We supply and service cleaning equipment for hotels and schools with tiled pools of 15 to 25 m.
We need a corded pool cleaning robot with its mains supply, floating cable and a caddy to wheel it all on: 6,000 sets a year.

1. It cleans floor, walls and waterline, down to 5 m, in chlorinated water of 6 to 34 °C. It stands outdoors between uses.
2. It travels at 15 m/min and can turn on the spot, so that corners get cleaned.
3. It draws 17 m³/h of water through its filter, against 0.05 bar.
4. Pool staff empty and refit the filter without tools.
5. No more than 30 V DC enters the water. The robot takes at most 180 W in a cleaning cycle, short peaks aside.
6. The robot is IP68 at 5 m. The supply is IP54 and runs on 100 to 250 V from a CEE 7 socket.
7. The cable reaches 30 m and must not wind itself up as the robot turns.
8. One person lifts the robot out while it is still full of water, with a pull of 250 N. Dry, it weighs no more than 14 kg.
9. Stowed, the robot fits a shelf space of 480 x 430 x 330 mm.
10. One person wheels robot, supply and cable together through a 600 mm gate, with the grip 900 to 1,150 mm above the ground. Without the cable, the set weighs no more than 20 kg.
11. Children are near: openings at the outlet that lead to turning pump parts are at most 8 mm.
12. Our fitters replace the cable whole, and any motor, with hand tools. A cable change must not open the sealed electronics.

# The design

**What the brief fixes**

Depth of 5 m means 0.5 bar on every seal. The heaviest load on the handle is 250 N, at lifting. The hardest duty is the wall, where the robot has to hold itself up with its own water jet.

**Decisions**

1. **The pump stands upright and blows out of the top.** The reaction presses the robot to floor or wall. A sideways outlet would push it along instead. The jet carries 4.7 kg/s at 1.28 m/s through the impeller ring, which gives 6 N. So the robot must weigh little in water. Two foam blocks in the shell and two in the handle, 3.7 litres in all, trim it to an estimated 0.3 kg, or 3 N. With 0.3 litre less it would weigh 6 N, as much as the jet gives: a wall would then need friction near 1, with nothing left for climbing or for the cable's drag. The margin is still thin.

2. **One motor drives each side.** Different speeds steer, and opposite speeds turn the robot on the spot. A motor for each of the four brush halves would also do this, but takes five sealed shafts with the pump instead of three. A single drive motor can't turn the two sides against each other.

3. **A toothed track links both brushes of a side.** The axles are 340 mm apart. The robot rolls on brushes of 46 mm radius; on a flat floor the cleats hang 7 mm clear and help over edges.
   - Speed: 75 rpm at a 20-tooth pulley and 28-tooth wheels gives 53.6 rpm at the brush, or 15.5 m/min.
   - Pull: 2.5 N m on the pulley's 22.9 mm pitch radius is 109 N in the track, 218 N at peak. An aramid cord in the TPU band takes it.
   - Grip: straight from wheel to pulley, the track would wrap about 50° and engage two or three teeth. Two guide rollers bend it to 133°, which engages seven. They run in a 7 mm lane between the cleats, on eccentric pins that also set the tension.

4. **Solid stainless axles, 12 mm thick, span the side plates.** With the full robot standing on its brushes, each carries 125 N over 369 mm. Even with all of it at mid-span, 125 x 369 / 4 over 170 mm³ is 68 MPa. The brush halves turn on them on acetal bearings wetted by the pool.

5. **The robot's motors and control board sit in one sealed box.** It is PP-GF30, 3.5 mm thick. At 0.5 bar its 88 mm high side wall sees 0.5 x 0.05 x (88/3.5)² = 16 MPa. Water pressure pushes the cover onto its 3 mm ring, which is squeezed by 0.7 mm. Each motor is screwed to a brass shaft housing inside the box, so no motor screw pierces the wall. The housing holds two pressure lip seals and a plain bearing, and leads heat to the water. For the tracks, this bearing reaches under the band, to within 2 mm of its middle, so the pull bends the shaft little.

6. **The impeller has three blades with 48 mm of pitch.** At 2,800 rpm, without slip, the ring would pass 2.24 m/s x 3,676 mm² = 30 m³/h; we need 57% of that. The useful power is 17 m³/h at 0.05 bar, or 24 W, from a motor that gives 79 W at its rating, and about 70 W at the 3.8 A to which it is held. Rings between the grille's vanes leave gaps of about 7 mm.

7. **The felt bag loads from below.** A basket from above would compete with pump and outlet for the crown. The bag straddles the motor box, and an elastic cord holds its hem on the bottom lid. Two thumb catches release the lid. Rubber flaps shut the inlets when the pump stops; two more drain the shell as it is lifted.

8. **The handle is both float and lifting point.** Its two pivots slide 80 mm, each on its own, so the floats can be set askew to make the robot drift along the waterline. It also folds back within the robot's length.
   - Crossbar, ASA tube 32 x 2 mm: 125 N x 182 mm over 1,331 mm³ is 17 MPa.
   - Acetal pivot post, 12 mm: 125 N x 25 mm over 170 mm³ is 18 MPa. With the bar gripped at one end, the nearer post takes 183 N, or 27 MPa.

9. **The supply gives 29 V through cores of 2.5 mm².** Over 30 m and back they have 0.42 ohm, and lose 2.9 V at 7.0 A. Cores of 1.5 mm² would lose 4.9 V, and 10 V at the 14.3 A peak, which leaves the motors 19 V. A third core carries the signal. A slip ring in a swivel lets the cable untwist; the pull runs through its housing and spindle, past the contacts.

10. **The caddy is a moulded PP base with an aluminium upright.** A frame of 25 x 1.5 mm steel tube weighs 0.87 kg/m; 4.5 m of it would use 3.9 kg of the 5.5 kg that I allow for caddy, supply and swivel, before wheels and supply. It would also rust by the pool. The neck of the loop handle carries the tilting load, so its back half is glass-filled.

**How the pieces are made at 6,000 sets**

- Hull, side plates and handle arms: injection-moulded ASA, for sun. Walls are mostly 2.5 to 3 mm, with draft.
- Toothed wheels, pulleys, latches and sliders: moulded acetal, for wet sliding. The pulley is moulded over a sintered steel hub.
- Axles: turned from 316 bar. Shaft housings: hot-stamped brass, bored from the flange in one chucking so that seals and bearing align.
- Brush tubes and crossbar: cut from extruded tube. Bag and flaps: cut on steel-rule dies.
- Bought: gearmotors, pump motor, seals, bearings, slip ring, power module, connectors, glands and screws.

**Cable and wiring**

The floating cable enters through a split M32 gland, is clamped on the box, and plugs in under a threaded nut. With the gland out, plug and nut pass its 32 mm hole in the shell. Inside the box the motor leads lie in loops, so that the cover can be plugged while it lies beside the box.

**Assembly**

1. Fit seals, bearing and motor to each shaft housing; fit the three into the box, then ring, washer and nut.
2. Screw the board into the cover, plug the leads and close the box. Test it with air.
3. Add impeller, its ring, and the cable.
4. Fit sliders, latches and drain flaps to the shell ends. Screw motor unit and middle shell, with its foam, between them. Add the grille.
5. Fit pulleys, rollers and brushes. Lay the tracks on slack, fit the side plates, then tension.
6. Add motor guard and handle, then lid and bag.
7. Build the caddy, hang the supply on it and set the robot on its deck.

For service, the ring and impeller lift out through the outlet. A motor change opens the box, so its ring is renewed and the air test repeated. For a track motor, handle arm, side plate, track, pulley and shell end come off first, as the nut of its housing lies behind them, and the pump motor comes out to make room.

**Check against the brief**

1. Floor, walls, waterline: to be tested. At 0.3 kg in water, to be weighed, 3 N of weight against 6 N of jet needs friction of 0.5 to hold still on a wall, unless suction under the hull helps. At 15.5 m/min the water would push back on its 0.11 m² front with nearly 4 N more, and the cable drags too, so it will climb more slowly than that. On the floor the robot presses down with 9 N. The foam climbing rings must soak first. Life in chlorinated water and sun: not shown. The brass of the shaft housings (CW617N) and of their nuts can lose its zinc there and needs a resistant grade such as CW602N; acetal, TPU and PP are to be aged.
2. Speed: 15.5 m/min on the floor by the sum, but bending or slipping fins can use up the 3% to spare, so it is to be timed. On walls 15 m/min is missed: foam or jet must grow, unless the buyer needs it on the floor only. Turning on the spot: met, with 64 N of push a side on 9 N of load.
3. Flow: to be tested with a dirty bag and the pump held to 3.8 A. By estimate this flow takes all of that, so there is no current in reserve. If it falls short, bag or impeller must change.
4. Filter without tools: met, by thumb catches and elastic hem.
5. Voltage: 29 V nominal against 30 V, not shown until the module's tolerance and overshoot are specified within 1 V. Power: to be tested. I estimate 5.1 A, or 150 W, while cleaning; all motors at their rating would take 203 W, so the controller holds the pump to 3.8 A and each track motor to 1.1 A, short peaks aside. With 0.1 A for the board that makes 6.1 A, or 177 W.
6. Robot IP68: to be tested. Supply IP54: to be tested. Its case is slotted for cooling, so protection rests on the potted module, panel and connectors. Mains: met, 100 to 250 V module and CEE 7/17 plug.
7. Reach of 30 m: not met as drawn. The coil's 16 turns of about 1.2 m, with 2.5 m at the ends, make 22 m, so before release the cable needs about seven turns more, which the model still lacks. At the present spacing they take 44 mm and end against the nose of the hanger, so how they can lie there is to be worked out with a real cable. Untwisting: to be tested, as it depends on swivel drag.
8. Lift: the bar holds, at 17 MPa in ASA that yields near 45. The posts aren't proven: the 0.7 mm fillet at their foot nearly doubles their 27 MPa, and acetal yields near 65, so repeated lifts are to be worked out. 250 N lifts 12 kg and 13.5 litres, about what the shell holds; if it weighs more, the drains must grow. Glued joints, float screws and latches are to be pull-tested. Robot mass: about 12 kg, to be weighed.
9. Stowed size: met for the robot's body, 433 x 387 x 295 mm in 480 x 430 x 330. The cable leaves through the side, and whether its bend fits the remaining width is to be tested; if not, the gland must be angled.
10. Gate of 600 mm: met, 444 mm over the wheels and about 510 mm with the robot's cable loop and the mains plug. Grip at 900 to 1,150 mm: met, about 1,050 mm standing and 930 mm when tilted back by 35°. Set: about 17.5 kg, to be weighed.
11. Outlet openings: met, about 7 mm against 8.
12. Cable change with the box shut: met. Whether its nut and clamp can be reached without taking off a shell end is to be tested. Motor change with hand tools: met, though a track motor takes long.

The loaded caddy gives by an estimated 10 mm at its toes and 14 mm at the grip, to be tested. This stays open: if the buyer finds it too much, deck ribs and neck must be stiffened.

design.py (build123d, millimetres) builds the pieces and their assembly, and ends with product, the parts list, where each made piece names the folder of its shop programs. Its other words: bodies: what moves as one, the first standing still; joins: how the copies of a body hold; joints: a tree, each at 0 in the pose drawn; stops: copies that meet at the end of a range; loops: pins that close a linkage; couples: gears, screws, belts and cables; springs: their two ends; cables: drawn only; order: each copy with the way it comes from, and how far; show: about six seconds of the product at work; limbs: a latch, tab or flap that bends as part of its piece; carries: the load of its use; yearly: how many are made in a year; spec: the ratings, loads, sizes and flows of such a product; drives: what moves each axis. Part 1 of 4:

FILE: design.py
"""Commercial pool cleaning robot, parked on its caddy with supply and floating cable."""
import math
from functools import cache

from build123d import *


# ---------------------------------------------------------------- sizes of the robot
# Robot heights count from the axles. Side pieces lie with X along the travel, Y up and Z outward from the middle plane.
WALL = 3
AXLE_X, AXLE_Z, AXLE_D, AXLE_END = 170, 160, 12, 184.5
AXLE_TAP, AXLE_DRILL, AXLE_TAP_DEPTH, AXLE_DRILL_DEPTH = 6, 5, 16, 20
SOLE, CROWN, WAIST = -30, 246, 113  # underside, top and half length of the hull between the brushes
HULL_SIDE = [(WAIST, -60, 0), (WAIST, 30, 12), (170, 98, 46), (85, CROWN, 42)]
PANEL_SIDE = [(WAIST, -60, 0), (WAIST, 30, 12), (148, 71.8, 7), (71, 207, 16)]
BEAD_IN, SHELL_END, BEAD_OUT, BEAD_PROUD = 108, 115, 118, 4
DOME_FACE, DOME_R, PANEL_FACE, PANEL_R = 140, 19, 158, 5
PANEL_BACK = PANEL_FACE - WALL
OUTLET_D, GRILLE_D, GRILLE_VANES = 98, 104, 12
GUARD_RINGS = (13.7, 21.8, 38.5)  # sunk between the vanes, they leave no gap over 7 mm above the impeller
SHELL_SCREWS = [(-120, 64), (120, 64)]
SCREW_SEAT = PANEL_FACE - 4  # floor of the wells that keep screw heads clear of the track
CABLE_ENTRY, CABLE_ENTRY_D, GLAND_NOSE_D, GLAND_NOSE, PANEL_MARK = (-76, 135), 32, 27, 18, (0, 135)
SLOT_Y, SLOT_LENGTH, SLOT_WIDTH, SLOT_FLOOR = 165, 106, 14, 156.8
SLOT_BACK = SLOT_FLOOR - WALL
NOTCH_HALF, NOTCH_FLOOR, BUTTON_LOW, BUTTON_TOP, LATCH_TRAVEL = 17, 180, 188, 206, 7
LATCH_BACK, LATCH_FRONT, LATCH_GUIDES = 133.7, 136.7, [(-30, 186), (30, 186)]
SLIDER_TRAVEL, PIVOT_X, PIVOT_END = 80, -16, 184.5
RACK_PITCH, RACK_GAP, RACK_HALF, SLIDER_POST_D, SLIDER_POST_END, JOURNAL_D, COVER_T = 8, 4, 48, 12, 174, 8.4, 2.4
SPRING_D, SPRING_WIRE, SPRING_FITTED, SPRING_FREE, SPRING_COILS = 7, 0.7, 23.5, 30, 10
PLATE_FACE, NOSE_R, ARCH_R, SKIRT_X = 192, 23, 215, 150
PLATE_BACK = PLATE_FACE - WALL
ARCH_Y = -math.sqrt((ARCH_R - NOSE_R) ** 2 - AXLE_X ** 2)
AXLE_SEAT = AXLE_END + 2.5
PLATE_POSTS, POST_SEAT, PLATE_BOSS_D = [(sx * 88, y) for sx in (-1, 1) for y in (5, 90)], 177, 8.6  # each side plate is screwed to four posts of the shell from inside

TRACK_IN, TRACK_WIDTH, TRACK_BAND, CLEAT_HEIGHT, CLEATS, TEETH_PER_CLEAT = 161.5, 22, 3, 5.5, 45, 3
TOOTH_PITCH, TOOTH_DEPTH, WHEEL_TEETH, PULLEY_TEETH, PULLEY_Y = 7.2, 2, 28, 20, 88  # the pitch holds on the cord, in the middle of the band
WHEEL_R, PULLEY_R = (teeth * TOOTH_PITCH / math.tau - TRACK_BAND / 2 for teeth in (WHEEL_TEETH, PULLEY_TEETH))
CORD_T, CORD_WIDTH, LANE = 0.6, 19, 7  # the cord in the band, and the smooth lane between the cleats on which the rollers run
ROLLER_R, ROLLER_PIN, PIN_D, PIN_SPIGOT_D, PIN_TIP_D, PIN_FLANGE_D, PIN_FLANGE, PIN_END = 26, (66, 60), 18, 11, 9, 26, 160.5, 184.5
ECCENTRIC, CLICKS, SET_CLICKS = 3, 24, 3  # turning both pins slackens the track by 8 mm or takes up 5
SLEEVE_STRETCH, RING_STRETCH = 0.8, 1.5  # how far sleeve and ring open on their seats
HUB_Z, HUB_FLATS, HUB_LENGTH = 177, 17, 10  # the steel hub in the drive pulley
TEETH_IN, FLANGE_IN, FLANGE_OUT = 160, 184.5, 187
TUBE_D, TUBE_WALL, TUBE_IN, TUBE_NOTCH, TUBE_NOTCH_DEPTH = 60, 2, 7, 10, 8
BRUSH_R, SLEEVE_WALL, SLEEVE_IN, SLEEVE_OUT, FINS, FIN_ROWS = 46, 2, 8, 154, 20, 5
RING_IN, RING_WIDTH, RING_D = 116, 22, 93
RUNNING_BORE = AXLE_D + 0.3

ARM_LENGTH, ARM_FACE, ARM_BACK, ARM_WALL, HANDLE_ANGLE = 210, 185, 180.5, 2.5, 130  # ARM_BACK is at the pivot
HANDLE_BACK, HANDLE_FORWARD, FOLD_SLIDE = 48, 153.7, 48  # with its pivots slid forward it clears the upright, and folds back on the nose of the gland or forward on the brush
HEAD_LONG, HEAD_WIDE, HEAD_BACK, FLOAT_SCREW_Y = 106, 62, 167, 22
FLOAT_FLOOR, FLOAT_SEAM, FLOAT_END, FLOAT_LAP = 172, 92, 55, 6
BAR_D, BAR_WALL, BAR_END = 32, 2, 84

BOX_X, BOX_Y, BOX_WALL, BOX_JOINT, BOX_TOP, COVER_BOTTOM = 45, 140, 3.5, 48, 140, 26
FLANGE_X, FLANGE_Y, FLANGE_T, GASKET_CORD, GASKET_GROOVE = 58, 148, 4, 3, 2.3
BOX_SCREWS = [(sx * 53, y) for sx in (-1, 1) for y in (-120, -72, -24, 24, 72, 120)]
BOX_MOUNTS = [(sx * 33, y) for sx in (-1, 1) for y in (64, 114)]
COVER_PINS = [(-53, 96), (53, -48)]  # they lead the cover on, one way round only
GEARBOX_SIDE, GEARBOX_LENGTH, DRIVE_MOTOR_D, DRIVE_MOTOR_LENGTH = 56, 36, 54, 52
MOTOR_SCREWS, MOTOR_SINK, SPIGOT = [(sx * 16, sy * 16) for sx in (-1, 1) for sy in (-1, 1)], 9.4, 2.5  # on the face of all three motors
SHAFT_D, SHAFT_FLAT, DRIVE_SHAFT_END = 8, 3, HUB_Z + HUB_LENGTH / 2 - 0.5
SEAL_D, SEAL_T, BUSH_D, BUSH_LENGTH = 22, 6, 10, 10  # two pressure lip seals and a plain bearing on each shaft
HOUSING_SIDE, HOUSING_FLANGE, HOUSING_D, HOUSING_PITCH, HOUSING_THREAD, HOUSING_BODY, HOUSING_NOSE_D, HOUSING_NOSE = 56, 5, 32, 1.5, 7, 16, 18, 34
HOUSING_GRIP, HOUSING_WASHER_D, HOUSING_WASHER_T, RING_CORD, RING_SQUEEZE, RING_ROOM = 6, 45, 2.5, 2, 0.45, 2.8  # the box wall under its nut, and its O-ring
PUMP_D, PUMP_LENGTH = 70, 80
IMPELLER_D, IMPELLER_LOW, IMPELLER_HIGH, IMPELLER_TOP, BLADES, BLADE_TWIST, PUMP_SHAFT_END = 67, 192, 204, 214, 3, 90, 208  # 48 mm of pitch: 0.24 N m at 17 m3/h
BLADE_HALF, BLADE_FLARE = 8, 8  # half the angle of a blade's section at the tip, and what it gains toward the hub, where it is thickest
SHROUD_BORE, SHROUD_LOW, SHROUD_TOP, SHROUD_FOOT = 70, 186, 226, 152
SHROUD_LEGS, GRILLE_SCREWS = [(sx * 29.5, sy * 29.5) for sx in (-1, 1) for sy in (-1, 1)], [(0, -42), (0, 42)]
SOCKET_AT, SOCKET_D, SOCKET_BORE, SOCKET_TOP, SOCKET_PITCH = (0, 95), 22, 17, 164, 1.5
CLAMP_AT, CLAMP_SPAN, CLAMP_SEAT, CLAMP_BITE, CABLE_D, LEAD_D = (-15, -105), 14, 151, 0.7, 13, 7
BOARD_X, BOARD_Y, BOARD_T, BOARD_Z = 72, 190, 1.6, 37
BOARD_SCREWS = [(sx * 31, y) for sx in (-1, 1) for y in (-90, 0, 90)]
BOARD_PLUGS = {"J1": (27, 74), "J2": (-28, -52), "J3": (-28, 44), "J4": (27, 34)}  # supply, near and far track, pump
BOARD_PEGS = [(BOARD_PLUGS["J1"][0] - 3.18, BOARD_PLUGS["J1"][1] + y) for y in (-8.02, 8.02)]  # holes for the pegs of the Mega-Fit header
GUARD_X, GUARD_Y, GUARD_BOTTOM, GUARD_TOP, GUARD_WALL = 61.5, 143, 14, 100, 2.2
GUARD_SCREWS, LATTICE_X, LATTICE_Y = [(sx * 24, sy * 112) for sx in (-1, 1) for sy in (-1, 1)], 12, 16

LID_X, LID_Y, COLLAR_X, COLLAR_Y, COLLAR_TOP, HEM_LOW, HEM_CORD = 108, 154, 98.5, 144.5, -4, -17, 4
LEDGE_X, LEDGE_END, LEDGE_Y, LEDGE_TIP, LEDGE_DRAFT = 101.5, 148, -12.5, 1.6, 0.55  # the rim of the lid seats on this ledge, which shuts in the cord of the bag
INLET_AT, INLET_WIDE, INLET_LONG, INLET_TOP = (72, 60), 22, 110, -14
FLAP_T, STRIP_T, FLAP_ROOT, FLAP_SCREWS = 1.5, 2, -20, (-40, 0, 40)
CATCH_HALF, CATCH_WALL_Y, CATCH_ROOF, CATCH_SCREW_Y, CATCH_TRAVEL = 14, 90, -19.5, 126, 5
BOLT_HALF, BOLT_LOW, BOLT_HIGH = 7, -24.6, -20.8
DRAIN_Y, DRAIN_SLOTS, DRAIN_BAR = 3, 10, 3
BAG_T, BAG_SADDLE, BAG_LOBE, BAG_TOP, BAG_BEND = 1.5, 9, 66, 108, 10
HOOP_D, HOOP_X, HOOP_Y, HOOP_R, HOOP_SPRING = 4, 88, 126, 20, 3
TRIM_HALF, TRIM_LOW, TRIM_HIGH, TRIM_FOOT, TRIM_HEAD, TRIM_RIB = 120, 70, 192.4, 118.5, 80, 2.8

# ---------------------------------------------------------------- sizes of the caddy
CADDY_WALL, BASE_LEAN, POST_LEAN = 3.5, 8, 7  # the base is drawn along a line that leans forward, like the upright
CADDY_WHEEL_X, CADDY_WHEEL_R, CADDY_WHEEL_IN, CADDY_WHEEL_WIDE, HUB_R, SPOKES = -339, 100, 176, 46, 73, 5
STUB_D, STUB_END, WHEEL_WEB = 26, 29.7, 25.5
STUB_RING_R, STUB_RING_WALL, STUB_RING_GAP = 48, 2.2, 8  # behind each wheel a ring ties the gussets of the stub and spreads its load over the flank
DECK_TOP = [(-330, 86, 0), (170, 100, 30), (240, -12, 0)]
UNDERSIDE = [(-440, 90, 0), (-385, 40, 30), (-300, 22, 60), (-177, 22, 60), (140, 51, 20), (160, 0, 0), (203, 0, 0)]
TOE = [(203, 0), (208, 70)]  # each foot is cut off along this line, which shows its ribs
DECK_SIDE = [(-330, 150, 0), (-215, 163, 25), (-185, 183, 25), (270, 161, 0)]
FOOT_IN, FORK_X, DECK_WINDOW, TOE_RIBS = 93, 95, (-45, 130, 84), 6
PADS, PAD_Y, PAD_LONG, PAD_WIDE = (-108, 86), 128, 30, 42
DECK_HOLE_D, DECK_HOLE_X, FOOT_HOLE_X, DECK_HOLE_Y = 9, (-76, -51, -26, -1, 24), (114, 130), (76, 93, 110, 127, 144)
DECK_RIBS = (-165, -86, 34, 104)
BEND_RIBS, BEND_RIB_ROOT = (-271, -220, -190), 2.6  # they brace each bend of the side walls, which carry the deck from the tower
TOWER_SIDE = [(162, -60, 0), (153, 110, 200), (131, 305, 55), (0, 338, 260)]
TOWER_BACK = [(-406, -60, 0), (-402, 108, 40), (-319, 322, 0), (-318, 360, 0)]
POCKET_HALF, POCKET_X, POCKET_FLOOR, POCKET_LIP = 108, -316, 70, 98
GRIP_GROOVES, GRIP_GROOVE_PITCH, GRIP_GROOVE_LOW, GRIP_GROOVE_X = 22, 7, 140, -308
DRAIN_HOLES = [(POCKET_X - 9, POCKET_FLOOR), (-251, 53)]  # x and z of the lowest places of the pocket and of the upright's socket
POST_X, POST_DEEP, POST_WIDE, POST_WALL, POST_CORNER, POST_FOOT, POST_TOP = -257, 26, 80, 2, 8, 89, 754
POST_SCREW_S, POST_BOLT_S, POST_HOLE_Y, CLIP_S, CLIP_HIGH, CLIP_SEAM = 338, 722, 16, 436, 48, 18
LOOP_AT, LOOP_LEAN, LOOP_HALF = (-184, 0, 846), 14, 18
LOOP_SIDE = [(140, 0, 62), (141, 212, 30), (0, 224, 700)]
LOOP_WINDOW = [(110, 72, 30), (110, 184, 10), (0, 193, 600)]
LOOP_SCREWS, HANGER_Y, HANGER_SCREW_UP, TONGUE_LENGTH = [(-80, 201), (80, 201), (-18, 30), (18, 30)], 80, 50, 62
NECK_CREST, NECK_RIBS = 23, (-POST_HOLE_Y - 5, 5 - POST_HOLE_Y, 0, POST_HOLE_Y - 5, POST_HOLE_Y + 5)  # the ribs of the neck stand before the seam this far up the loop
NOTCH_WIDE, NOTCH_HIGH = 2 * NECK_RIBS[-1] + 7, 12.5  # for these ribs, in the rim of the front half
LOOP_BRACES = [((21, 1), (70, 71)), ((21, 71), (70, 1)), ((70, 1), (134, 92)), ((70, 71), (116, 5))]  # they cross in each half of the loop's lower bar
HANGER_ARM, HANGER_LOW, HANGER_HIGH, HANGER_TIP, HANGER_NOSE = 32, 886, 913, 23, 938
SUPPLY_AT, SUPPLY_LEAN, SUPPLY_SEAM = (-303.4, 0, 303.9), 12, 7
SUPPLY_SIDE = [(132, 0, 10), (132, 190, 34), (0, 228, 330)]
SUPPLY_FRONT = [(-10, 74, 0), (122, 84, 12), (172, 34, 6), (240, 30, 0)]
SUPPLY_GRIP, SUPPLY_SOCKET, SUPPLY_GLAND = (120, 26, 187), (116, 50), (100, 40)
SUPPLY_SCREWS = [(sx * x, y, z) for sx in (-1, 1) for x, y, z in ((116, 16, 59), (112, 176, 17))]
MODULE_SIZE, MODULE_Y, MODULE_SCREWS = (160, 97, 34), 66, [(sx * 86, sy * 35) for sx in (-1, 1) for sy in (-1, 1)]
MODULE_SEAT, MODULE_EAR, MODULE_FINS = 11, 2, 12
VENT_COLUMNS, VENT_ROWS, INLET_ROWS = range(-104, 105, 13), range(94, 160, 16), (14, 30, 46)  # the lower rows lie behind the caddy
HOOK_X, HOOK_Y, HOOK_REACH = 34, 72, 34
SWIVEL_D, SWIVEL_LENGTH, SWIVEL_NECK_D, SWIVEL_NECK, SWIVEL_LEAD_D, SWIVEL_GLAND, BALL_D, BALL_LENGTH = 38, 102, 26, 118, 9, 20, 42, 54
SWIVEL_THREAD, SWIVEL_SEAT, STATOR_LOW, STATOR_HIGH, ROTOR_D, ROTOR_FLATS = 20, 5.5, 24, 87.5, 14, 12
SPINDLE_COLLAR, SPINDLE_BORE, SPINDLE_TAP = 31, 18, 11

PILOT = {2.9: 2.3, 3.5: 2.8, 4.2: 3.3, 4.8: 3.8}  # cored holes for thread-forming screws
CUT, KEEP = Mode.SUBTRACT, Mode.INTERSECT


# ---------------------------------------------------------------- sketches and features
def tan(degrees):
    return math.tan(math.radians(degrees))


def polar(r, degrees):
    return r * math.cos(math.radians(degrees)), r * math.sin(math.radians(degrees))


def both_sides(half):
    """The corners of an outline that is symmetric about Y, from those of its right half."""
    return [*half, *[(-x, y, r) for x, y, r in reversed(half) if x]]


def rect(wide, high, r=0, at=(0, 0)):
    return [(at[0] + sx * wide / 2, at[1] + sy * high / 2, r) for sx, sy in ((1, -1), (1, 1), (-1, 1), (-1, -1))]


def oval(wide, high, at=(0, 0)):
    return rect(wide, high, min(wide, high) / 2, at)


def outline(corners, inset=0, z=0):
    """A sketch from its corners (x, y, radius), with every side moved inward by inset."""
    spots = [Vector(c[0], c[1], z) for c in corners]
    hand = math.copysign(1, sum(a.cross(b).Z for a, b in zip(spots, spots[1:] + spots[:1])))
    turns = []
    for k, spot in enumerate(spots):
        a, b = (spot - spots[k - 1]).normalized(), (spots[(k + 1) % len(spots)] - spot).normalized()
        spot += Vector(-a.Y - b.Y, a.X + b.X) * (hand * inset / (1 + a.dot(b)))
        bend = math.atan2(a.cross(b).Z, a.dot(b))
        r = max(corners[k][2] - inset * math.copysign(1, bend * hand), 0.2) if corners[k][2:] and corners[k][2] else 0
        leg = r * math.tan(abs(bend) / 2)
        turns.append((spot - a * leg, spot + (b - a).normalized() * (r / math.cos(bend / 2) - r) if r else None, spot + b * leg))
    edges = []
    for (start, middle, end), following in zip(turns, turns[1:] + turns[:1]):
        if middle is not None:
            edges.append(Edge.make_three_point_arc(start, middle, end))
        if (following[0] - end).length > 1e-6:
            edges.append(Edge.make_line(end, following[0]))
    return Face(Wire(edges))


def tapered(corners, z0, z1, draft=1, inset=0, edge=0):
    """The sketch extruded from z0 to z1 with draft; edge rounds its far end."""
    near, far = outline(corners, inset, z0), outline(corners, inset + abs(z1 - z0) * tan(draft), z1)
    solid = Solid.make_loft([near.outer_wire(), far.outer_wire()], ruled=True) if draft else Solid.extrude(near, (0, 0, z1 - z0))
    return solid.fillet(edge, [e for e in solid.edges() if abs(e.position_at(0.5).Z - z1) < 1e-4]) if edge > 0 else solid


def across(corners, half=400, inset=0):
    """A side view (x, z, radius) extruded along Y."""
    return Plane.XZ.location * tapered(corners, -half, half, 0, inset)


def lengthwise(corners, half=600, inset=0):
    """An end view (y, z, radius) extruded along X."""
    return Plane.YZ.location * tapered(corners, -half, half, 0, inset)


def turned(section):
    """A half section (r, z, radius) revolved about Z."""
    return Solid.revolve(Plane.XZ.location * outline(section), 360, Axis.Z)


def peg(d, z0, z1, at=(0, 0), draft=0.5):
    """A round boss or core pin, d across at z0 and drafted toward z1."""
    return Pos(*at) * turned([(0, z0), (d / 2, z0), (d / 2 - abs(z1 - z0) * tan(draft), z1), (0, z1)])


def rod(d, z0, z1, at=(0, 0)):
    return peg(d, z0, z1, at, 0)


def brick(x0, x1, y0, y1, z0, z1):
    return Solid.make_box(abs(x1 - x0), abs(y1 - y0), abs(z1 - z0), Plane((min(x0, x1), min(y0, y1), min(z0, z1))))


def rib(a, b, thick, z0, z1, draft=0.5):
    """A rib from a to b, thick at its root z0."""
    run = (b[0] - a[0], b[1] - a[1])
    return Pos((a[0] + b[0]) / 2, (a[1] + b[1]) / 2) * Rot(0, 0, math.degrees(math.atan2(run[1], run[0]))) * tapered(rect(math.hypot(*run), thick), z0, z1, draft)


def around(solid, count, start=0):
    return [Rot(0, 0, start + 360 * k / count) * solid for k in range(count)]


def cut(*solids):
    add(list(solids), mode=CUT)


def join(*solids):
    add(list(solids))


def keep(solid):
    add(solid, mode=KEEP)


# ---------------------------------------------------------------- shell
HULL, PANEL = both_sides(HULL_SIDE), both_sides(PANEL_SIDE)
SLOT_BOX, DRAIN = rect(SLOT_LENGTH + 7, 23, 2, (0, SLOT_Y)), Pos(0, DRAIN_Y, PANEL_FACE) * Rot(0, 0, -90)
NEAR = Rot(90, 0, 0)
SIDES = [NEAR, Rot(0, 0, 180) * NEAR]
LEDGE_SEAM = LEDGE_Y + SHELL_END * tan(LEDGE_DRAFT)  # the underside of the ledge rises from the middle and from each end to the seam of the shell
LEDGE_END_Y = LEDGE_SEAM - (PANEL_BACK + 1 - SHELL_END) * tan(LEDGE_DRAFT)
ROLLER_PINS = [(sx * ROLLER_PIN[0], ROLLER_PIN[1]) for sx in (-1, 1)]


def hull_room(side):
    """The inside of the middle shell, drafted from the middle plane toward one end."""
    return tapered(HULL, side * (SHELL_END + 1), 0, 0.5, 2.4)


def fold(x, y):
    return [(x + math.copysign(1, x) * dx, y + dy, r) for dx, dy, r in ((40, 6.6, 0), (-6, 5.8, 5), (-6, -3.7, 5), (40, -20.4, 0))]


def fold_slot(x, y):
    reach = SHELL_END - 4
    return tapered(fold(x, y), -SHELL_END, SHELL_END, 0, 3.5) & Plane.YZ.location * tapered(rect(200, 2 * reach), 0.9 * x, 1.5 * x, -1)


def ledge(z0, z1, low=LEDGE_Y):
    """A drafted band across the hull, on the rim of the lid."""
    root = LEDGE_TIP + 2 * abs(z1 - z0) * tan(LEDGE_DRAFT)
    return tapered(rect(300, root, 0, (0, low + root / 2)), z0, z1, LEDGE_DRAFT)


def clicks(z):
    """The ring of small teeth by which a roller pin is set."""
    return around(lengthwise([(-0.7, z), (0, z - 0.5), (0.7, z), (0.7, z + 0.1), (-0.7, z + 0.1)]) & brick(7.5, 11.5, -1, 1, z - 1, z + 1), CLICKS)


def crown_holes():
    """The outlet."""
    return [Rot(-90, 0, 0) * rod(d, CROWN - 10, CROWN + 1, (0, z)) for d, z in ((OUTLET_D, 0), (2.5, -95), (2.5, 95))]


def make_shell_middle():
    with BuildPart() as shell:
        extrude(outline(HULL), SHELL_END, both=True)
        cut(hull_room(1), hull_room(-1), brick(-200, 200, -70, SOLE, -200, 200))
        for x, y in SHELL_SCREWS:  # a fold in each belly carries the screw posts that reach into the shell ends
            for side in (-1, 1):
                join(tapered(fold(x, y), 0, side * (SHELL_END - 0.5), 0.6) & tapered(HULL, 0, side * SHELL_END, 0, 1), peg(8.6, side * (SHELL_END - 1), side * (SCREW_SEAT - 2.5), (x, y)))
                cut(peg(PILOT[4.2] + 0.2, side * SCREW_SEAT, side * (SHELL_END + 2), (x, y)))
            cut(fold_slot(x, y))
        for side in (-1, 1):  # the ledge of the lid, and the ribs that keep the trim floats
            keepers = [Pos(x, y) * Rot(0, 0, angle) * rib((-3, TRIM_RIB / 2), (length, TRIM_RIB / 2), TRIM_RIB, 0, side * 70, 0.6) for x, y, angle, length in ((TRIM_FOOT, TRIM_LOW, 90, 10), (TRIM_HEAD, TRIM_HIGH, 30, 35))]
            ribs = [*keepers, *[keeper.mirror(Plane.YZ) for keeper in keepers]]
            ribs += ledge(0, side * SHELL_END).cut(tapered(rect(2 * LEDGE_X, 99), 0, side * (SHELL_END + 1), -0.6)).solids()
            join(*[part & tapered(HULL, 0, side * SHELL_END, 0, 1) for part in ribs])
        cut(*crown_holes())
    return shell.part


def make_trim_float():
    """Closed-cell foam in each belly; with it the robot weighs 0.3 kg in water once its rings are soaked, so that it sinks and yet climbs."""
    lobe = COLLAR_X + 4
    section = [(TRIM_HEAD + 88, TRIM_LOW, 0), (TRIM_HEAD + 88, TRIM_HIGH + 88 * tan(30), 0), (TRIM_HEAD, TRIM_HIGH, 3), (TRIM_HEAD, BAG_TOP + 10, 6), (lobe, BAG_TOP + 4, 6), (lobe, TRIM_LOW + 11, 3), (TRIM_FOOT, TRIM_LOW + 11, 0), (TRIM_FOOT, TRIM_LOW, 3)]
    with BuildPart() as foam:
        join(*[tapered(section, 0, side * TRIM_HALF, 0.6) & tapered(HULL, 0, side * TRIM_HALF, 0.6, 2.8) for side in (-1, 1)])
    return foam.part


@cache
def end_form(inset):
    """A shell end without its bead, as a solid: the domed end and the raised panel with the latch notch."""
    dome = tapered(HULL, BEAD_IN - inset, DOME_FACE - inset, 2, inset - 0.1, DOME_R - inset)
    panel = tapered(PANEL, BEAD_IN - inset, PANEL_FACE - inset, 2, inset - 0.3, PANEL_R - inset)
    notch = tapered(rect(2 * NOTCH_HALF, 60, 0, (0, NOTCH_FLOOR + 30)), DOME_FACE - inset, PANEL_FACE + 1, -1, -inset)
    wells = [peg(9.5 + 2 * min(inset, 2.5), SCREW_SEAT - min(inset, 2.5), PANEL_FACE + 1, at, -3) for at in SHELL_SCREWS + BOX_MOUNTS]
    posts = [peg(16.4 - 2 * inset, PANEL_FACE - 5, POST_SEAT - inset, at, 1) for at in PLATE_POSTS]
    return dome.fuse(panel.cut(notch, *wells), *posts)


def under_end():
    return Pos(0, SOLE + 0.4, BEAD_IN) * Rot(-2, 0, 0) * brick(-200, 200, -60, 0, -10, 70)


@cache
def make_shell_end():
    with BuildPart() as end:
        join(end_form(0), tapered(HULL, BEAD_IN, BEAD_OUT, 2, -BEAD_PROUD, 3))
        cut(end_form(WALL), tapered(HULL, SHELL_END, BEAD_IN - 1, -2, -0.3))
        cut(under_end())
        join(tapered(SLOT_BOX, PANEL_BACK + 1, LATCH_FRONT + 0.3, 0.6, -2.6).cut(tapered(SLOT_BOX, SLOT_BACK, LATCH_FRONT, -0.6)))  # with latch and cover it shuts the slot off from the suction
        join(*[part for x, y in LATCH_GUIDES for part in (peg(7.3, PANEL_BACK + 1, LATCH_BACK - 0.3, (x, y)), rib((x - 11.5, y), (x + 11.5, y), 2, PANEL_BACK + 1, LATCH_FRONT + 0.6, 0.6))])
        join(tapered(rect(7.4, WALL, 0, (0, NOTCH_FLOOR - WALL / 2)), DOME_FACE - 1, LATCH_BACK - 4.5))  # spring seat
        join((ledge(PANEL_BACK + 1, SHELL_END, LEDGE_END_Y) & end_form(WALL / 2)).cut(tapered(rect(2 * LEDGE_X, 99), LEDGE_END, SHELL_END - 1, -0.6)))
        join(*[rib((s * 130, 110), (s * 170, 110), 1.8, DOME_FACE, TRIM_HALF, 0.6) & end_form(WALL / 2) for s in (-1, 1)])  # they stop the trim floats
        join(*[DRAIN * peg(6.4, -2, -7, (FLAP_ROOT, y)) for y in FLAP_SCREWS])  # the drain behind the side plate
        cut(*[DRAIN * rod(PILOT[2.9], -8, 1, (FLAP_ROOT, y)) for y in FLAP_SCREWS])
        pitch = (INLET_LONG + DRAIN_BAR) / DRAIN_SLOTS
        cut(*[DRAIN * tapered(rect(INLET_WIDE, pitch - DRAIN_BAR, 1, (0, pitch * (k - (DRAIN_SLOTS - 1) / 2))), -WALL - 1, 1, 0) for k in range(DRAIN_SLOTS)])
        cut(tapered(oval(SLOT_LENGTH + 20, SLOT_WIDTH + 18, (0, SLOT_Y)), PANEL_FACE + 0.1, SLOT_FLOOR, 40))
        cut(tapered(oval(SLOT_LENGTH, SLOT_WIDTH, (0, SLOT_Y)), SLOT_BACK - 1, PANEL_FACE + 1, -0.6))
        cut(brick(-NOTCH_HALF + 0.2, NOTCH_HALF - 0.2, NOTCH_FLOOR + 0.2, BUTTON_TOP + 1, DOME_FACE - WALL - 1, DOME_FACE + 0.1))
        cut(*[peg(PILOT[3.5], LATCH_BACK - 1, PANEL_BACK, at) for at in LATCH_GUIDES])
        cut(*[rod(4.6, 148, PANEL_FACE, at) for at in SHELL_SCREWS + BOX_MOUNTS])
        for at in PLATE_POSTS:  # a funnel leads the boss of the side plate to its seat
            join(Pos(*at) * turned([(PLATE_BOSS_D / 2 + 0.2, POST_SEAT), (7.7, POST_SEAT), (7.6, POST_SEAT + 2.5), (PLATE_BOSS_D / 2 + 1.2, POST_SEAT + 2.5), (PLATE_BOSS_D / 2 + 0.25, POST_SEAT + 1.5)]))
            cut(rod(4.8, POST_SEAT - WALL - 1, POST_SEAT + 1, at))
        for at in ROLLER_PINS:
            cut(rod(PIN_SPIGOT_D + 0.3, PANEL_BACK - 1, PANEL_FACE + 1, at), *[Pos(*at) * tooth for tooth in clicks(PANEL_FACE)])
        cut(peg(HOUSING_NOSE_D + 0.9, PANEL_BACK - 1, PANEL_FACE + 1, (0, PULLEY_Y), 2))
        cut(peg(8, PANEL_FACE + 0.1, PANEL_FACE - 0.4, PANEL_MARK, 30))
        cut(brick(-BOLT_HALF - 1, BOLT_HALF + 1, BOLT_LOW - 0.3, BOLT_HIGH + 0.7, PANEL_BACK - 1, PANEL_FACE + 1))  # window for the lid catch
    return end.part


def make_shell_end_with_cable_entry():
    with BuildPart() as end:
        add(make_shell_end())
        cut(rod(CABLE_ENTRY_D, PANEL_BACK - 1, PANEL_FACE + 1, CABLE_ENTRY))
    return end.part


def plate_sketch(inset, z):
    """The arch, tangent to a nose about each axle."""
    slope = math.degrees(math.atan2(-ARCH_Y, AXLE_X))
    nose = lambda side, angle: (side * (AXLE_X + polar(NOSE_R - inset, angle)[0]), polar(NOSE_R - inset, angle)[1], z)
    return Face(Wire([Edge.make_line(nose(-1, -90), nose(1, -90)), Edge.make_three_point_arc(nose(1, -90), nose(1, -30), nose(1, slope)),
                      Edge.make_three_point_arc(nose(1, slope), (0, ARCH_Y + ARCH_R - inset, z), nose(-1, slope)), Edge.make_three_point_arc(nose(-1, slope), nose(-1, -30), nose(-1, -90))]))


def curved_ridge(centre, r, first, last, width=7):
    """A low ridge with round ends along an arc of the side plate's face."""
    at = lambda radius, angle: Vector(*centre) + Vector(*polar(radius, angle))
    tip = lambda angle, way: at(r, angle) + Vector(*polar(width / 2, angle + way * 90))
    middle, a, b = (first + last) / 2, r - width / 2, r + width / 2
    sketch = Face(Wire([Edge.make_three_point_arc(at(b, first), at(b, middle), at(b, last)), Edge.make_three_point_arc(at(b, last), tip(last, 1), at(a, last)),
                        Edge.make_three_point_arc(at(a, last), at(a, middle), at(a, first)), Edge.make_three_point_arc(at(a, first), tip(first, -1), at(b, first))]))
    ridge = Solid.extrude(Pos(0, 0, PLATE_FACE - 1) * sketch, (0, 0, 2))
    return ridge.fillet(0.8, ridge.edges().group_by(Axis.Z)[-1])


def make_side_plate():
    axles = [(-AXLE_X, 0), (AXLE_X, 0)]
    with BuildPart() as plate:
        extrude(plate_sketch(0, PLATE_BACK), WALL)
        fillet(plate.edges().group_by(Axis.Z)[-1], 2)
        skirt = Pos(0, ARCH_Y) * turned([(ARCH_R, PLATE_BACK), (ARCH_R - 2.8, PLATE_BACK), (ARCH_R - 2.5, PANEL_FACE), (ARCH_R - 0.3, PANEL_FACE)])
        join(skirt & tapered(rect(2 * SKIRT_X, 200, 0, (0, 120)), PLATE_BACK, PANEL_FACE - 1, 2))
        join(curved_ridge((0, ARCH_Y), ARCH_R - 9, 77, 103, 12), curved_ridge(axles[0], 60, 0, 50), curved_ridge(axles[1], 60, 130, 180))
        border = Solid.extrude(plate_sketch(2.2, PLATE_FACE - 1).cut(plate_sketch(7.5, PLATE_FACE - 1)).face(), (0, 0, 2))
        for side in (-1, 1):
            join(border & tapered([(side * 116, -30), (side * 200, -30), (side * 200, 80), (side * 165, 62), (side * 116, 20)], PLATE_BACK, PLATE_FACE + 2, 0))
        for at in axles:
            join(peg(23.5, PLATE_BACK, AXLE_END, at, 2), peg(17.5, AXLE_END, AXLE_END - 5.5, at))
            cut(peg(19, PLATE_FACE + 1, AXLE_SEAT, at, 2), rod(AXLE_D + 0.2, AXLE_END, AXLE_END - 6, at), peg(AXLE_D + 1.6, AXLE_END - 5.6, AXLE_END - 4.4, at, 35), rod(6.6, AXLE_END - 1, PLATE_FACE, at))
        for at in PLATE_POSTS:
            gussets = around(across([(3, PLATE_BACK), (11, PLATE_BACK), (3, POST_SEAT + 3)]) & tapered(rect(30, 1.8), PLATE_BACK, POST_SEAT, 1), 4, 45)
            join(peg(PLATE_BOSS_D, PLATE_BACK, POST_SEAT, at), *[Pos(*at) * gusset for gusset in gussets])
            cut(peg(PILOT[4.2] + 0.1, POST_SEAT - 1, PLATE_BACK, at))
        for at in ROLLER_PINS:  # sockets for the outer ends of the roller pins
            socket, mouth = PIN_TIP_D / 2 + 0.2, PIN_END + 0.3
            join(Pos(*at) * turned([(socket, PLATE_BACK), (socket + 2.4, PLATE_BACK), (socket + 2.3, mouth), (socket + 0.7, mouth), (socket + 0.05, mouth + 0.7)]))
    return plate.part


def make_outlet_grille():
    bore, top = OUTLET_D / 2 - 3, CROWN + 2.3
    with BuildPart() as grille:
        revolve(Plane.XZ * outline([(bore + 0.35, SHROUD_TOP), (bore + 2.35, SHROUD_TOP), (bore + 2.7, CROWN + 0.2), (GRILLE_D / 2, CROWN + 0.2), (GRILLE_D / 2, top, 1.5), (bore, top, 1), (bore, CROWN + 0.2)]))
        join(turned([(0, top), (0, top - 2.4), (3.6, top - 2.4), (3.9, top - 16), (6, top - 16), (6.2, top - 2.1), (6, top)]))
        join(turned([(29.2, top - 8), (30.8, top - 8), (31, top - 2.1), (30.9, top - 0.4), (29.1, top - 0.4), (29, top - 2.1)]))
        join(*around(rib((5, 0), (bore + 1.2, 0), 2, top - 2.1, top - 15), GRILLE_VANES), *around(rib((5, 0), (bore + 1.2, 0), 2, top - 2.1, top - 0.2, 5), GRILLE_VANES))
        join(*[turned([(r - 0.7, top - 7), (r + 0.7, top - 7), (r + 0.8, top - 2.1), (r - 0.8, top - 2.1)]) for r in GUARD_RINGS])
        for at in GRILLE_SCREWS:
            join(peg(10, top - 2.1, SHROUD_TOP, at))
            cut(peg(6.6, top + 1, SHROUD_TOP + 2.5, at), rod(3.2, SHROUD_TOP - 1, top, at))
    return grille.part


# ---------------------------------------------------------------- running gear
PIN_TURN = 360 * SET_CLICKS / CLICKS
ROLLER_X, ROLLER_Y = (pin + offset for pin, offset in zip(ROLLER_PIN, polar(ECCENTRIC, -PIN_TURN)))


@cache
def track_path():
    """The cord of the track as (start, direction, curvature, length) of each arc and run, anticlockwise from under the front wheel."""
    wheel, pulley, back = WHEEL_R + TRACK_BAND / 2, PULLEY_R + TRACK_BAND / 2, -ROLLER_R - TRACK_BAND / 2
    wheels = [(Vector(AXLE_X, 0), wheel), (Vector(ROLLER_X, ROLLER_Y), back), (Vector(0, PULLEY_Y), pulley), (Vector(-ROLLER_X, ROLLER_Y), back), (Vector(-AXLE_X, 0), wheel)]
    spans = [(b - a, s - r) for (a, r), (b, s) in zip(wheels, wheels[1:] + wheels[:1])]
    headings = [math.atan2(span.Y, span.X) - math.asin(step / span.length) for span, step in spans]
    on = lambda centre, r, heading: centre + Vector(math.sin(heading), -math.cos(heading)) * r
    path = []
    for k, (centre, r) in enumerate(wheels):
        path.append((on(centre, r, headings[k - 1]), headings[k - 1], 1 / r, abs(r) * ((headings[k] - headings[k - 1]) * math.copysign(1, r) % math.tau)))
        path.append((on(centre, r, headings[k]), headings[k], 0, math.sqrt(spans[k][0].length ** 2 - spans[k][1] ** 2)))
    return path


TRACK_LENGTH = sum(leg[3] for leg in track_path())
TRACK_PITCH = TRACK_LENGTH / (CLEATS * TEETH_PER_CLEAT)  # the rollers are set so that this is TOOTH_PITCH


def on_track(s):
    """The place s along the track: X along it, Y toward the inside of the loop."""
    for start, heading, curvature, length in track_path():
        if s <= length + 1e-9:
            break
        s -= length
    turn = curvature * s
    step = Vector(math.sin(turn), 1 - math.cos(turn)) / curvature if curvature else Vector(s, 0)
    return Pos(start) * Rot(0, 0, math.degrees(heading)) * Pos(step) * Rot(0, 0, math.degrees(turn))


def mesh_angle(leg, centre):
    """The turn that sets a groove of the wheel under that arc of the track to a tooth."""
    middle = sum(part[3] for part in track_path()[:leg]) + track_path()[leg][3] / 2
    tooth = on_track(round(middle / TRACK_PITCH) * TRACK_PITCH).position
    return math.degrees(math.atan2(tooth.Y - centre[1], tooth.X - centre[0]))


def track_sketch(out):
    edges, s = [], 0
    for _, _, curvature, length in track_path():
        a, b, c = [(on_track(s + length * f) * Pos(0, -out)).position for f in (0, 0.5, 1)]
        edges.append(Edge.make_three_point_arc(a, b, c) if curvature else Edge.make_line(a, c))
        s += length
    return Face(Wire(edges))


def track_band(thick, width):
    return Solid.extrude(track_sketch(thick / 2).cut(track_sketch(-thick / 2)).face(), (0, 0, width))


def make_track_cord():
    with BuildPart() as cord:
        join(track_band(CORD_T, CORD_WIDTH))
    return cord.part


def make_track():
    face, row = TRACK_BAND / 2, (TRACK_WIDTH - LANE) / 2
    tooth = tapered([(-1.8, face - 0.6), (1.8, face - 0.6), (1, face + TOOTH_DEPTH), (-1, face + TOOTH_DEPTH)], 0, TRACK_WIDTH, 0)
    cleats = [tapered([(-1.8, 0.8 - face), (-3.4, -face - CLEAT_HEIGHT), (3.4, -face - CLEAT_HEIGHT), (1.8, 0.8 - face)], z, z + row, 0) for z in (0, row + LANE)]
    with BuildPart() as track:
        join(track_band(TRACK_BAND, TRACK_WIDTH))
        join(*[on_track(k * TRACK_PITCH) * tooth for k in range(CLEATS * TEETH_PER_CLEAT)], *[on_track(k * TEETH_PER_CLEAT * TRACK_PITCH) * cleat for k in range(CLEATS) for cleat in cleats])
        cut(track_band(CORD_T, CORD_WIDTH))
    return track.part


def grooves(r, count, start, end):
    """The grooves for the track's teeth, opening toward the inner end."""
    root = r - TOOTH_DEPTH - 0.2
    return around(tapered([(root, -1.2), (r + 1, -2.4), (r + 1, 2.4), (root, 1.2)], start, end, -0.5), count)


def make_toothed_wheel():
    spigot, web, low = TUBE_D / 2 - TUBE_WALL - 0.05, AXLE_END - 5.8, TEETH_IN - 20
    with BuildPart() as wheel:
        revolve(Plane.XZ * outline([(RUNNING_BORE / 2, web), (13.6, web), (14, FLANGE_OUT), (WHEEL_R + 2, FLANGE_OUT, 1), (WHEEL_R + 2, FLANGE_IN), (WHEEL_R, FLANGE_IN), (WHEEL_R - 0.22, TEETH_IN), (spigot - 0.4, TEETH_IN),
                                    (spigot - 0.75, low), (25.7, low), (25.1, FLANGE_IN), (16.5, FLANGE_IN), (16.1, web - 2.5), (9, web - 2.5), (8.6, web - 28), (RUNNING_BORE / 2 + 0.35, web - 28)]))
        join(*around(rib((8, 0), (26, 0), 1.8, web - 2, TEETH_IN - 6), 6), *around(rib((15, 0), (26, 0), 2, FLANGE_IN + 0.5, web - 2), 6))
        join(*around(tapered(rect(3, TUBE_NOTCH - 0.2, 0, (TUBE_D / 2 - 2.2, 0)), TEETH_IN, TEETH_IN - TUBE_NOTCH_DEPTH + 1), 2))  # lugs that drive the tube
        join(*around(tapered(rect(1.8, 3, 0, (spigot - 0.8, 0)), TEETH_IN, low + 2, 0.6), WHEEL_TEETH // 2, 180 / WHEEL_TEETH))  # lands that centre the tube
        cut(*grooves(WHEEL_R, WHEEL_TEETH, FLANGE_IN, TEETH_IN - TUBE_NOTCH_DEPTH))
    return wheel.part


def flatted(floor, mouth, play=0, draft=0):
    """A shaft end with two flats, or the bore for it."""
    return peg(SHAFT_D + 2 * play, floor, mouth, draft=-draft) & tapered(rect(2 * (SHAFT_FLAT + play), 20), floor, mouth, -draft)


def hexagon(flats, r):
    return [(*polar(flats / math.sqrt(3), 60 * k), r) for k in range(6)]


def hub_form():
    return tapered(hexagon(HUB_FLATS, 2), -HUB_LENGTH / 2, HUB_LENGTH / 2, 0)


def make_pulley_hub():
    """It takes the torque from the flats of the shaft, and passes it to the pulley by its six sides."""
    with BuildPart() as hub:
        join(hub_form())
        cut(flatted(-HUB_LENGTH / 2, HUB_LENGTH / 2, 0.03))
    return hub.part


def make_drive_pulley():
    """It is moulded over its hub, and reaches back over the nose of the shaft housing."""
    low, high, lip, web = TEETH_IN - HUB_Z, FLANGE_OUT - HUB_Z, HUB_LENGTH / 2 + 1.2, 1.25
    with BuildPart() as pulley:
        revolve(Plane.XZ * outline([(9, web), (16.3, web), (16.5, high), (PULLEY_R, high), (PULLEY_R - 0.24, low), (16.5, low), (16.3, -web), (9, -web)]))
        for side in (-1, 1):
            join(tapered(hexagon(HUB_FLATS + 5, 4), 0, side * lip), *around(rib((11, 0), (17, 0), 1.8, 0, side * (lip - 1), 1), 6))
            cut(peg(HUB_FLATS - 2, 0, side * (lip + 1), draft=-1))
        cut(hub_form(), *grooves(PULLEY_R, PULLEY_TEETH, high, low))
    return pulley.part


def make_guide_roller():
    """Its narrow rim runs in the lane of the track, clear of the cleats."""
    middle, bore, rim = TRACK_IN + TRACK_WIDTH / 2, PIN_D / 2 + 0.15, LANE / 2 - 0.6
    half = [(bore, middle), (bore + 0.11, PIN_END - 0.4), (bore + 2.3, PIN_END - 0.4), (bore + 2.5, middle + 1.3), (ROLLER_R - 2.6, middle + 1.3), (ROLLER_R - 2.5, middle + rim), (ROLLER_R - 0.03, middle + rim, 0.6), (ROLLER_R, middle)]
    with BuildPart() as roller:
        revolve(Plane.XZ * outline(half + [(r, 2 * middle - z, *corner) for r, z, *corner in reversed(half[1:-1])]))
    return roller.part


def make_roller_pin():
    """An eccentric between shell and side plate. It is clicked round by its slot, from inside, until the track is taut; then its screw locks the teeth."""
    inner, outer = PANEL_BACK + 0.3, PLATE_BACK - 0.4
    with BuildPart() as pin:
        join(peg(PIN_FLANGE_D, PANEL_FACE, PIN_FLANGE, draft=1), peg(PIN_D + 0.1, PIN_FLANGE, PIN_END, (ECCENTRIC, 0)), peg(PIN_SPIGOT_D, PANEL_FACE, inner), peg(PIN_TIP_D, PIN_END, outer), *clicks(PANEL_FACE))
        cut(peg(PILOT[4.8] + 0.1, inner - 1, inner + 16), peg(4.6, outer + 1, inner + 18.5))
        cut(peg(PIN_D - 3.8, PIN_END, PIN_FLANGE, (ECCENTRIC, 0)).cut(peg(PIN_TIP_D + 0.3, PIN_END, PIN_FLANGE, draft=-0.5), tapered(rect(20, 40, 0, (-10.5, 0)), PIN_END, PIN_FLANGE, -0.5)))
        cut(tapered(rect(1.6, 20), inner - 0.1, inner + 1.8, 2))
    return pin.part


def make_axle():
    with BuildPart() as axle:
        Cylinder(AXLE_D / 2, 2 * AXLE_END)
        chamfer(axle.edges().filter_by(GeomType.CIRCLE), 0.5)
        for s in (-1, 1):
            cut(turned([(0, s * AXLE_END), (AXLE_TAP / 2, s * AXLE_END), (AXLE_TAP / 2, s * (AXLE_END - AXLE_TAP_DEPTH)), (AXLE_DRILL / 2, s * (AXLE_END - AXLE_TAP_DEPTH)),
                        (AXLE_DRILL / 2, s * (AXLE_END - AXLE_DRILL_DEPTH)), (0, s * (AXLE_END - AXLE_DRILL_DEPTH - AXLE_DRILL / 2 * tan(20)))]))
    return axle.part


def make_brush_tube():
    with BuildPart() as tube:
        with BuildSketch(Plane.XY.offset(TUBE_IN)):
            Circle(TUBE_D / 2)
            Circle(TUBE_D / 2 - TUBE_WALL, mode=CUT)
        extrude(amount=TEETH_IN - TUBE_IN)
        cut(brick(-TUBE_D, TUBE_D, -TUBE_NOTCH / 2, TUBE_NOTCH / 2, TEETH_IN - TUBE_NOTCH_DEPTH, TEETH_IN))
    return tube.part


def make_brush_bushing():
    spigot, face, bore = TUBE_D / 2 - TUBE_WALL - 0.4, TUBE_IN - 2.5, RUNNING_BORE / 2
    with BuildPart() as bushing:
        revolve(Plane.XZ * outline([(bore, face), (TUBE_D / 2 + 1, face), (TUBE_D / 2 + 1, TUBE_IN), (spigot, TUBE_IN), (spigot - 0.25, TUBE_IN + 15), (spigot - 0.8, TUBE_IN + 16),
                                    (spigot - 2.2, TUBE_IN + 16), (spigot - 2.5, TUBE_IN), (bore + 2.7, TUBE_IN), (bore + 2.4, TUBE_IN + 20), (bore + 0.2, TUBE_IN + 20)]))
        join(*around(rib((8, 0), (spigot - 1.5, 0), 1.6, TUBE_IN - 0.5, TUBE_IN + 12), 6))
        join(*around(tapered(rect(1.8, 2, 0, (spigot - 0.46, 0)), TUBE_IN, TUBE_IN + 13, 0.5), 12, 15))  # crush ribs that grip the tube
        cut(*around(rod(9, face - 1, TUBE_IN + 1, (17, 0)), 6, 30))  # the tube floods and drains through these
    return bushing.part


def make_brush_spacer():
    half, bore = TUBE_IN - 3.1, RUNNING_BORE / 2
    with BuildPart() as spacer:
        revolve(Plane.XZ * outline([(bore, 0), (bore + 0.1, half), (bore + 2.5, half), (bore + 2.6, 1.2), (24, 1.2), (24.1, half - 1), (26.4, half - 1), (26.5, 0),
                                    (26.4, 1 - half), (24.1, 1 - half), (24, -1.2), (bore + 2.6, -1.2), (bore + 2.5, -half), (bore + 0.1, -half)]))
    return spacer.part


def make_brush_sleeve():
    skin, pitch = TUBE_D / 2 + SLEEVE_WALL, (RING_IN - SLEEVE_IN) / FIN_ROWS
    rows = [(SLEEVE_IN + k * pitch, SLEEVE_IN + (k + 1) * pitch) for k in range(FIN_ROWS)] + [(RING_IN + RING_WIDTH, SLEEVE_OUT)]
    with BuildPart() as sleeve:
        with BuildSketch(Plane.XY.offset(SLEEVE_IN)):
            Circle(skin)
            Circle(TUBE_D / 2 - SLEEVE_STRETCH, mode=CUT)
        extrude(amount=SLEEVE_OUT - SLEEVE_IN)
        fin = [(skin - 1, -1.1), (BRUSH_R, -0.7), (BRUSH_R, 0.7), (skin - 1, 1.1)]
        join(*[blade for k, (a, b) in enumerate(rows) for blade in around(tapered(fin, a + 0.7 * (k > 0), b - 0.7, 0), FINS, 4 * (k % 2))])
        join(*[turned([(skin - 1, z - 0.9), (skin + 6, z - 0.9), (skin + 6, z + 0.9), (skin - 1, z + 0.9)]) for z, _ in rows[1:FIN_ROWS]])
    return sleeve.part


def make_climbing_ring():
    """Open-cell PVA foam: it soaks, grips smooth tile and gives no lift."""
    with BuildPart() as ring:
        with BuildSketch(Plane.XY.offset(RING_IN)):
            Circle(RING_D / 2)
            Circle(TUBE_D / 2 + SLEEVE_WALL - RING_STRETCH, mode=CUT)
        extrude(amount=RING_WIDTH)
    return ring.part


# ---------------------------------------------------------------- handle
HEAD, FLOAT = oval(HEAD_WIDE, HEAD_LONG, (ARM_LENGTH, 0)), oval(HEAD_WIDE - 5, HEAD_LONG - 5)
FOAM_IN = BAR_END + 2.5
SHANK = [(-12.5, -11.7, 12), (ARM_LENGTH - 20, -26, 0), (ARM_LENGTH - 20, 26, 0), (-12.5, 11.7, 12)]
ARM_TAPER = [(-60, ARM_BACK), (10, ARM_BACK), (32, ARM_BACK - 10), (ARM_LENGTH - HEAD_WIDE / 2 - 2, HEAD_BACK), (300, HEAD_BACK), (300, 0), (-60, 0)]  # deep enough to land on the nose of the gland, not on the cable

def arm_sketch():
    """Shank and head, blended where they meet."""
    sketch = outline(SHANK, 0, HEAD_BACK).fuse(outline(HEAD, 0, HEAD_BACK)).clean().face()
    return sketch.fillet_2d(8, [corner for corner in sketch.vertices() if 23 < abs(corner.Y) < 27 and corner.X < ARM_LENGTH])


def make_handle_arm():
    inner, eye = ARM_FACE - ARM_WALL, ARM_BACK + ARM_WALL
    with BuildPart() as arm:
        extrude(arm_sketch(), ARM_FACE - HEAD_BACK, (0, 0, 1), taper=1)
        fillet(arm.edges().group_by(Axis.Z)[-1], 3)
        room = tapered(SHANK, HEAD_BACK - 1, inner, 1, ARM_WALL, 0.6).cut(tapered(HEAD, inner + 1, HEAD_BACK - 2, 0.5, 0.1), brick(-20, 9.5, -20, 20, 0, ARM_FACE))
        cut(room, tapered(HEAD, HEAD_BACK - 1, inner, 1, 2.2, 0.8))
        bays = range(20, ARM_LENGTH - 50, 50)
        spread = lambda x: 10.8 + x * 0.07
        join(*[rib((x, s * spread(x)), (x + 50, -s * spread(x + 50)), 1.6, inner + 0.5, HEAD_BACK + 1) for x in bays for s in (-1, 1)], rib((8, 0), (ARM_LENGTH - HEAD_WIDE / 2 + 1, 0), 1.7, inner + 0.5, HEAD_BACK + 0.5))
        cut(across(ARM_TAPER))
        cut(rod(JOURNAL_D + 0.9, ARM_BACK - 1, ARM_FACE), peg(14, ARM_FACE + 1, eye, draft=3))  # the eye rocks 13 degrees on its journal
        for y in (-FLOAT_SCREW_Y, FLOAT_SCREW_Y):  # the float is screwed down on these ribs
            join(peg(8.6, inner + 0.5, FLOAT_FLOOR, (ARM_LENGTH, y)), rib((ARM_LENGTH - HEAD_WIDE / 2 + 1.2, y), (ARM_LENGTH + HEAD_WIDE / 2 - 1.2, y), 1.7, inner + 0.5, FLOAT_FLOOR))
            cut(peg(PILOT[4.2], FLOAT_FLOOR - 1, inner, (ARM_LENGTH, y)))
    return arm.part


def make_float_housing():
    with BuildPart() as housing:
        join(tapered(FLOAT, FLOAT_SEAM, FLOAT_FLOOR, 0.6, -0.5, 2))
        cut(tapered(FLOAT, FLOAT_SEAM - 1, FLOAT_FLOOR - WALL, 0.6, WALL - 0.5, 1), tapered(FLOAT, FLOAT_SEAM - 1, FLOAT_SEAM + FLOAT_LAP + 0.3, 1, 0.9))
        cut(*[rod(4.6, FLOAT_FLOOR - 5, FLOAT_FLOOR + 1, (0, y)) for y in (-FLOAT_SCREW_Y, FLOAT_SCREW_Y)])
    return housing.part


def make_float_cap():
    with BuildPart() as cap:
        join(tapered(FLOAT, FLOAT_SEAM, FLOAT_END, 1, -0.5, 7), tapered(FLOAT, FLOAT_SEAM, FLOAT_SEAM + FLOAT_LAP, 1, 0.97))
        cut(tapered(FLOAT, FLOAT_SEAM + FLOAT_LAP + 1, FLOAT_END + WALL, 1, WALL - 0.6, 4))
        webs = around(rib((BAR_D / 2 + 1, 0), (HEAD_LONG, 0), 1.9, FLOAT_END + 1, BAR_END, 0.6), 6)  # they tie the socket to the wall
        join(peg(BAR_D + 6, FLOAT_END + 1, FOAM_IN), *[web & tapered(FLOAT, FLOAT_SEAM, FLOAT_END + 1, 1, 0.7, 6) for web in webs])
        cut(peg(BAR_D + 0.06, BAR_END, FLOAT_END - 1, draft=-0.5))
        cut(*[rod(4, FLOAT_END - 1, FLOAT_END + WALL + 1, (0, y)) for y in (-36, 36)])  # the float floods and drains through these, so that its lift is the foam's alone
    return cap.part


def make_float_foam():
    with BuildPart() as foam:
        join(tapered(FLOAT, FOAM_IN, FLOAT_FLOOR - WALL - 3.5, 1, WALL - 0.3, 3))
    return foam.part


def make_crossbar():
    with BuildPart() as bar:
        Cylinder(BAR_D / 2, 2 * BAR_END)
        Cylinder(BAR_D / 2 - BAR_WALL, 2 * BAR_END, mode=CUT)
    return bar.part


SLIDER_NECK, SLIDER_BACK = oval(SLOT_LENGTH - SLIDER_TRAVEL, SLOT_WIDTH - 0.4), SLOT_BACK - 2.8


def make_pivot_slider():
    with BuildPart() as slider:
        join(tapered(rect(SLOT_LENGTH - SLIDER_TRAVEL + 6, 22, 3), SLIDER_BACK, SLOT_BACK - 0.2), tapered(SLIDER_NECK, SLOT_BACK - 0.2, SLOT_FLOOR, 0.6), peg(SLIDER_POST_D, SLOT_FLOOR, SLIDER_POST_END))
        fillet([e for e in slider.edges().filter_by(GeomType.CIRCLE) if (e.arc_center - Vector(0, 0, SLOT_FLOOR)).length < 0.01], 0.7)
        cut(peg(PILOT[4.2] + 0.1, SLIDER_POST_END, SLIDER_BACK + 1.8), peg(4.8, SLIDER_POST_END + 1, SLIDER_POST_END - 8))  # the screw runs on through the root of the post
        cut(*tapered(SLIDER_NECK, SLOT_FLOOR + 1, SLOT_BACK - 0.2, 1, 1.6).cut(peg(SLIDER_POST_D, SLOT_FLOOR, SLOT_BACK - 1, draft=-1), rod(SLIDER_POST_D, SLOT_FLOOR, SLOT_FLOOR + 2), rib((0, -9), (0, 9), 6.6, SLOT_BACK - 1, SLOT_FLOOR + 2)).solids())
        join(*[tapered(rect(RACK_GAP - 0.4, 7.6, 0, (k * RACK_PITCH, 0.8)), SLIDER_BACK, LATCH_BACK + 0.1, 0.6) for k in (-1, 0, 1)])  # three teeth for the latch's rack
        join(tapered(rect(2 * RACK_PITCH + RACK_GAP, 2.4, 0, (0, 4)), SLIDER_BACK, LATCH_BACK + 0.1, 0.6))
    return slider.part


def make_pivot_stud():
    """It is screwed on the slider's post from outside, and its foot runs on the rim of the slot."""
    foot, socket, journal = SLOT_FLOOR + 0.2, SLIDER_POST_D / 2 + 0.1, JOURNAL_D / 2
    with BuildPart() as stud:
        revolve(Plane.XZ * outline([(socket + 0.05, foot + 0.7), (socket + 0.7, foot), (11, foot), (10.9, foot + 3), (socket + 2.6, foot + 3), (socket + 2, SLIDER_POST_END + 1.5), (5.6, ARM_BACK - 1.5), (journal, ARM_BACK - 1.1), (journal - 0.05, PIVOT_END),
                                    (2.2, PIVOT_END), (2.3, SLIDER_POST_END), (socket - 0.15, SLIDER_POST_END)]))
    return stud.part


BUTTON = rect(2 * NOTCH_HALF - 1.2, BUTTON_TOP - BUTTON_LOW, 1, (0, (BUTTON_TOP + BUTTON_LOW) / 2))


def make_handle_latch():
    reach, seat = RACK_HALF + RACK_GAP / 2 + 0.4, NOTCH_FLOOR + SPRING_FITTED
    with BuildPart() as latch:
        extrude(outline(both_sides([(RACK_HALF + 12, SLOT_Y - 14.5, 4), (RACK_HALF + 12, BUTTON_LOW, 6), (NOTCH_HALF + 14, BUTTON_TOP + 8, 4)]), 0, LATCH_BACK), LATCH_FRONT - LATCH_BACK)
        join(tapered(BUTTON, LATCH_FRONT, PANEL_FACE - 0.5, 1, 0, 0.6))
        cut(tapered(BUTTON, LATCH_BACK - 1, PANEL_FACE - 3, 1, 2.5))
        cut(brick(-reach, reach, SLOT_Y + 2.3, SLOT_Y + 5.6 + LATCH_TRAVEL, LATCH_BACK - 1, LATCH_FRONT), brick(-4, 4, SLOT_Y + 5, seat, LATCH_BACK - 1, LATCH_FRONT))
        cut(*[brick(x - RACK_GAP / 2, x + RACK_GAP / 2, SLOT_Y - 3.5, SLOT_Y + 4, LATCH_BACK - 1, LATCH_FRONT) for x in range(-RACK_HALF, RACK_HALF + 1, RACK_PITCH)])
        cut(*[tapered(oval(7.3, 7.1 + LATCH_TRAVEL, (x, y + LATCH_TRAVEL / 2)), LATCH_BACK - 1, LATCH_FRONT + 1, 0) for x, y in LATCH_GUIDES])
        join(tapered(rect(12, 2.4, 0, (0, seat + 1.2)), LATCH_FRONT, LATCH_BACK - 4.5, 0.5))  # spring seat
    return latch.part


COVER_FACE, SPRING_TUNNEL = LATCH_BACK - 0.3, rect(13.4, SPRING_FITTED + 7.4, 1, (0, NOTCH_FLOOR + SPRING_FITTED / 2 - 0.2))
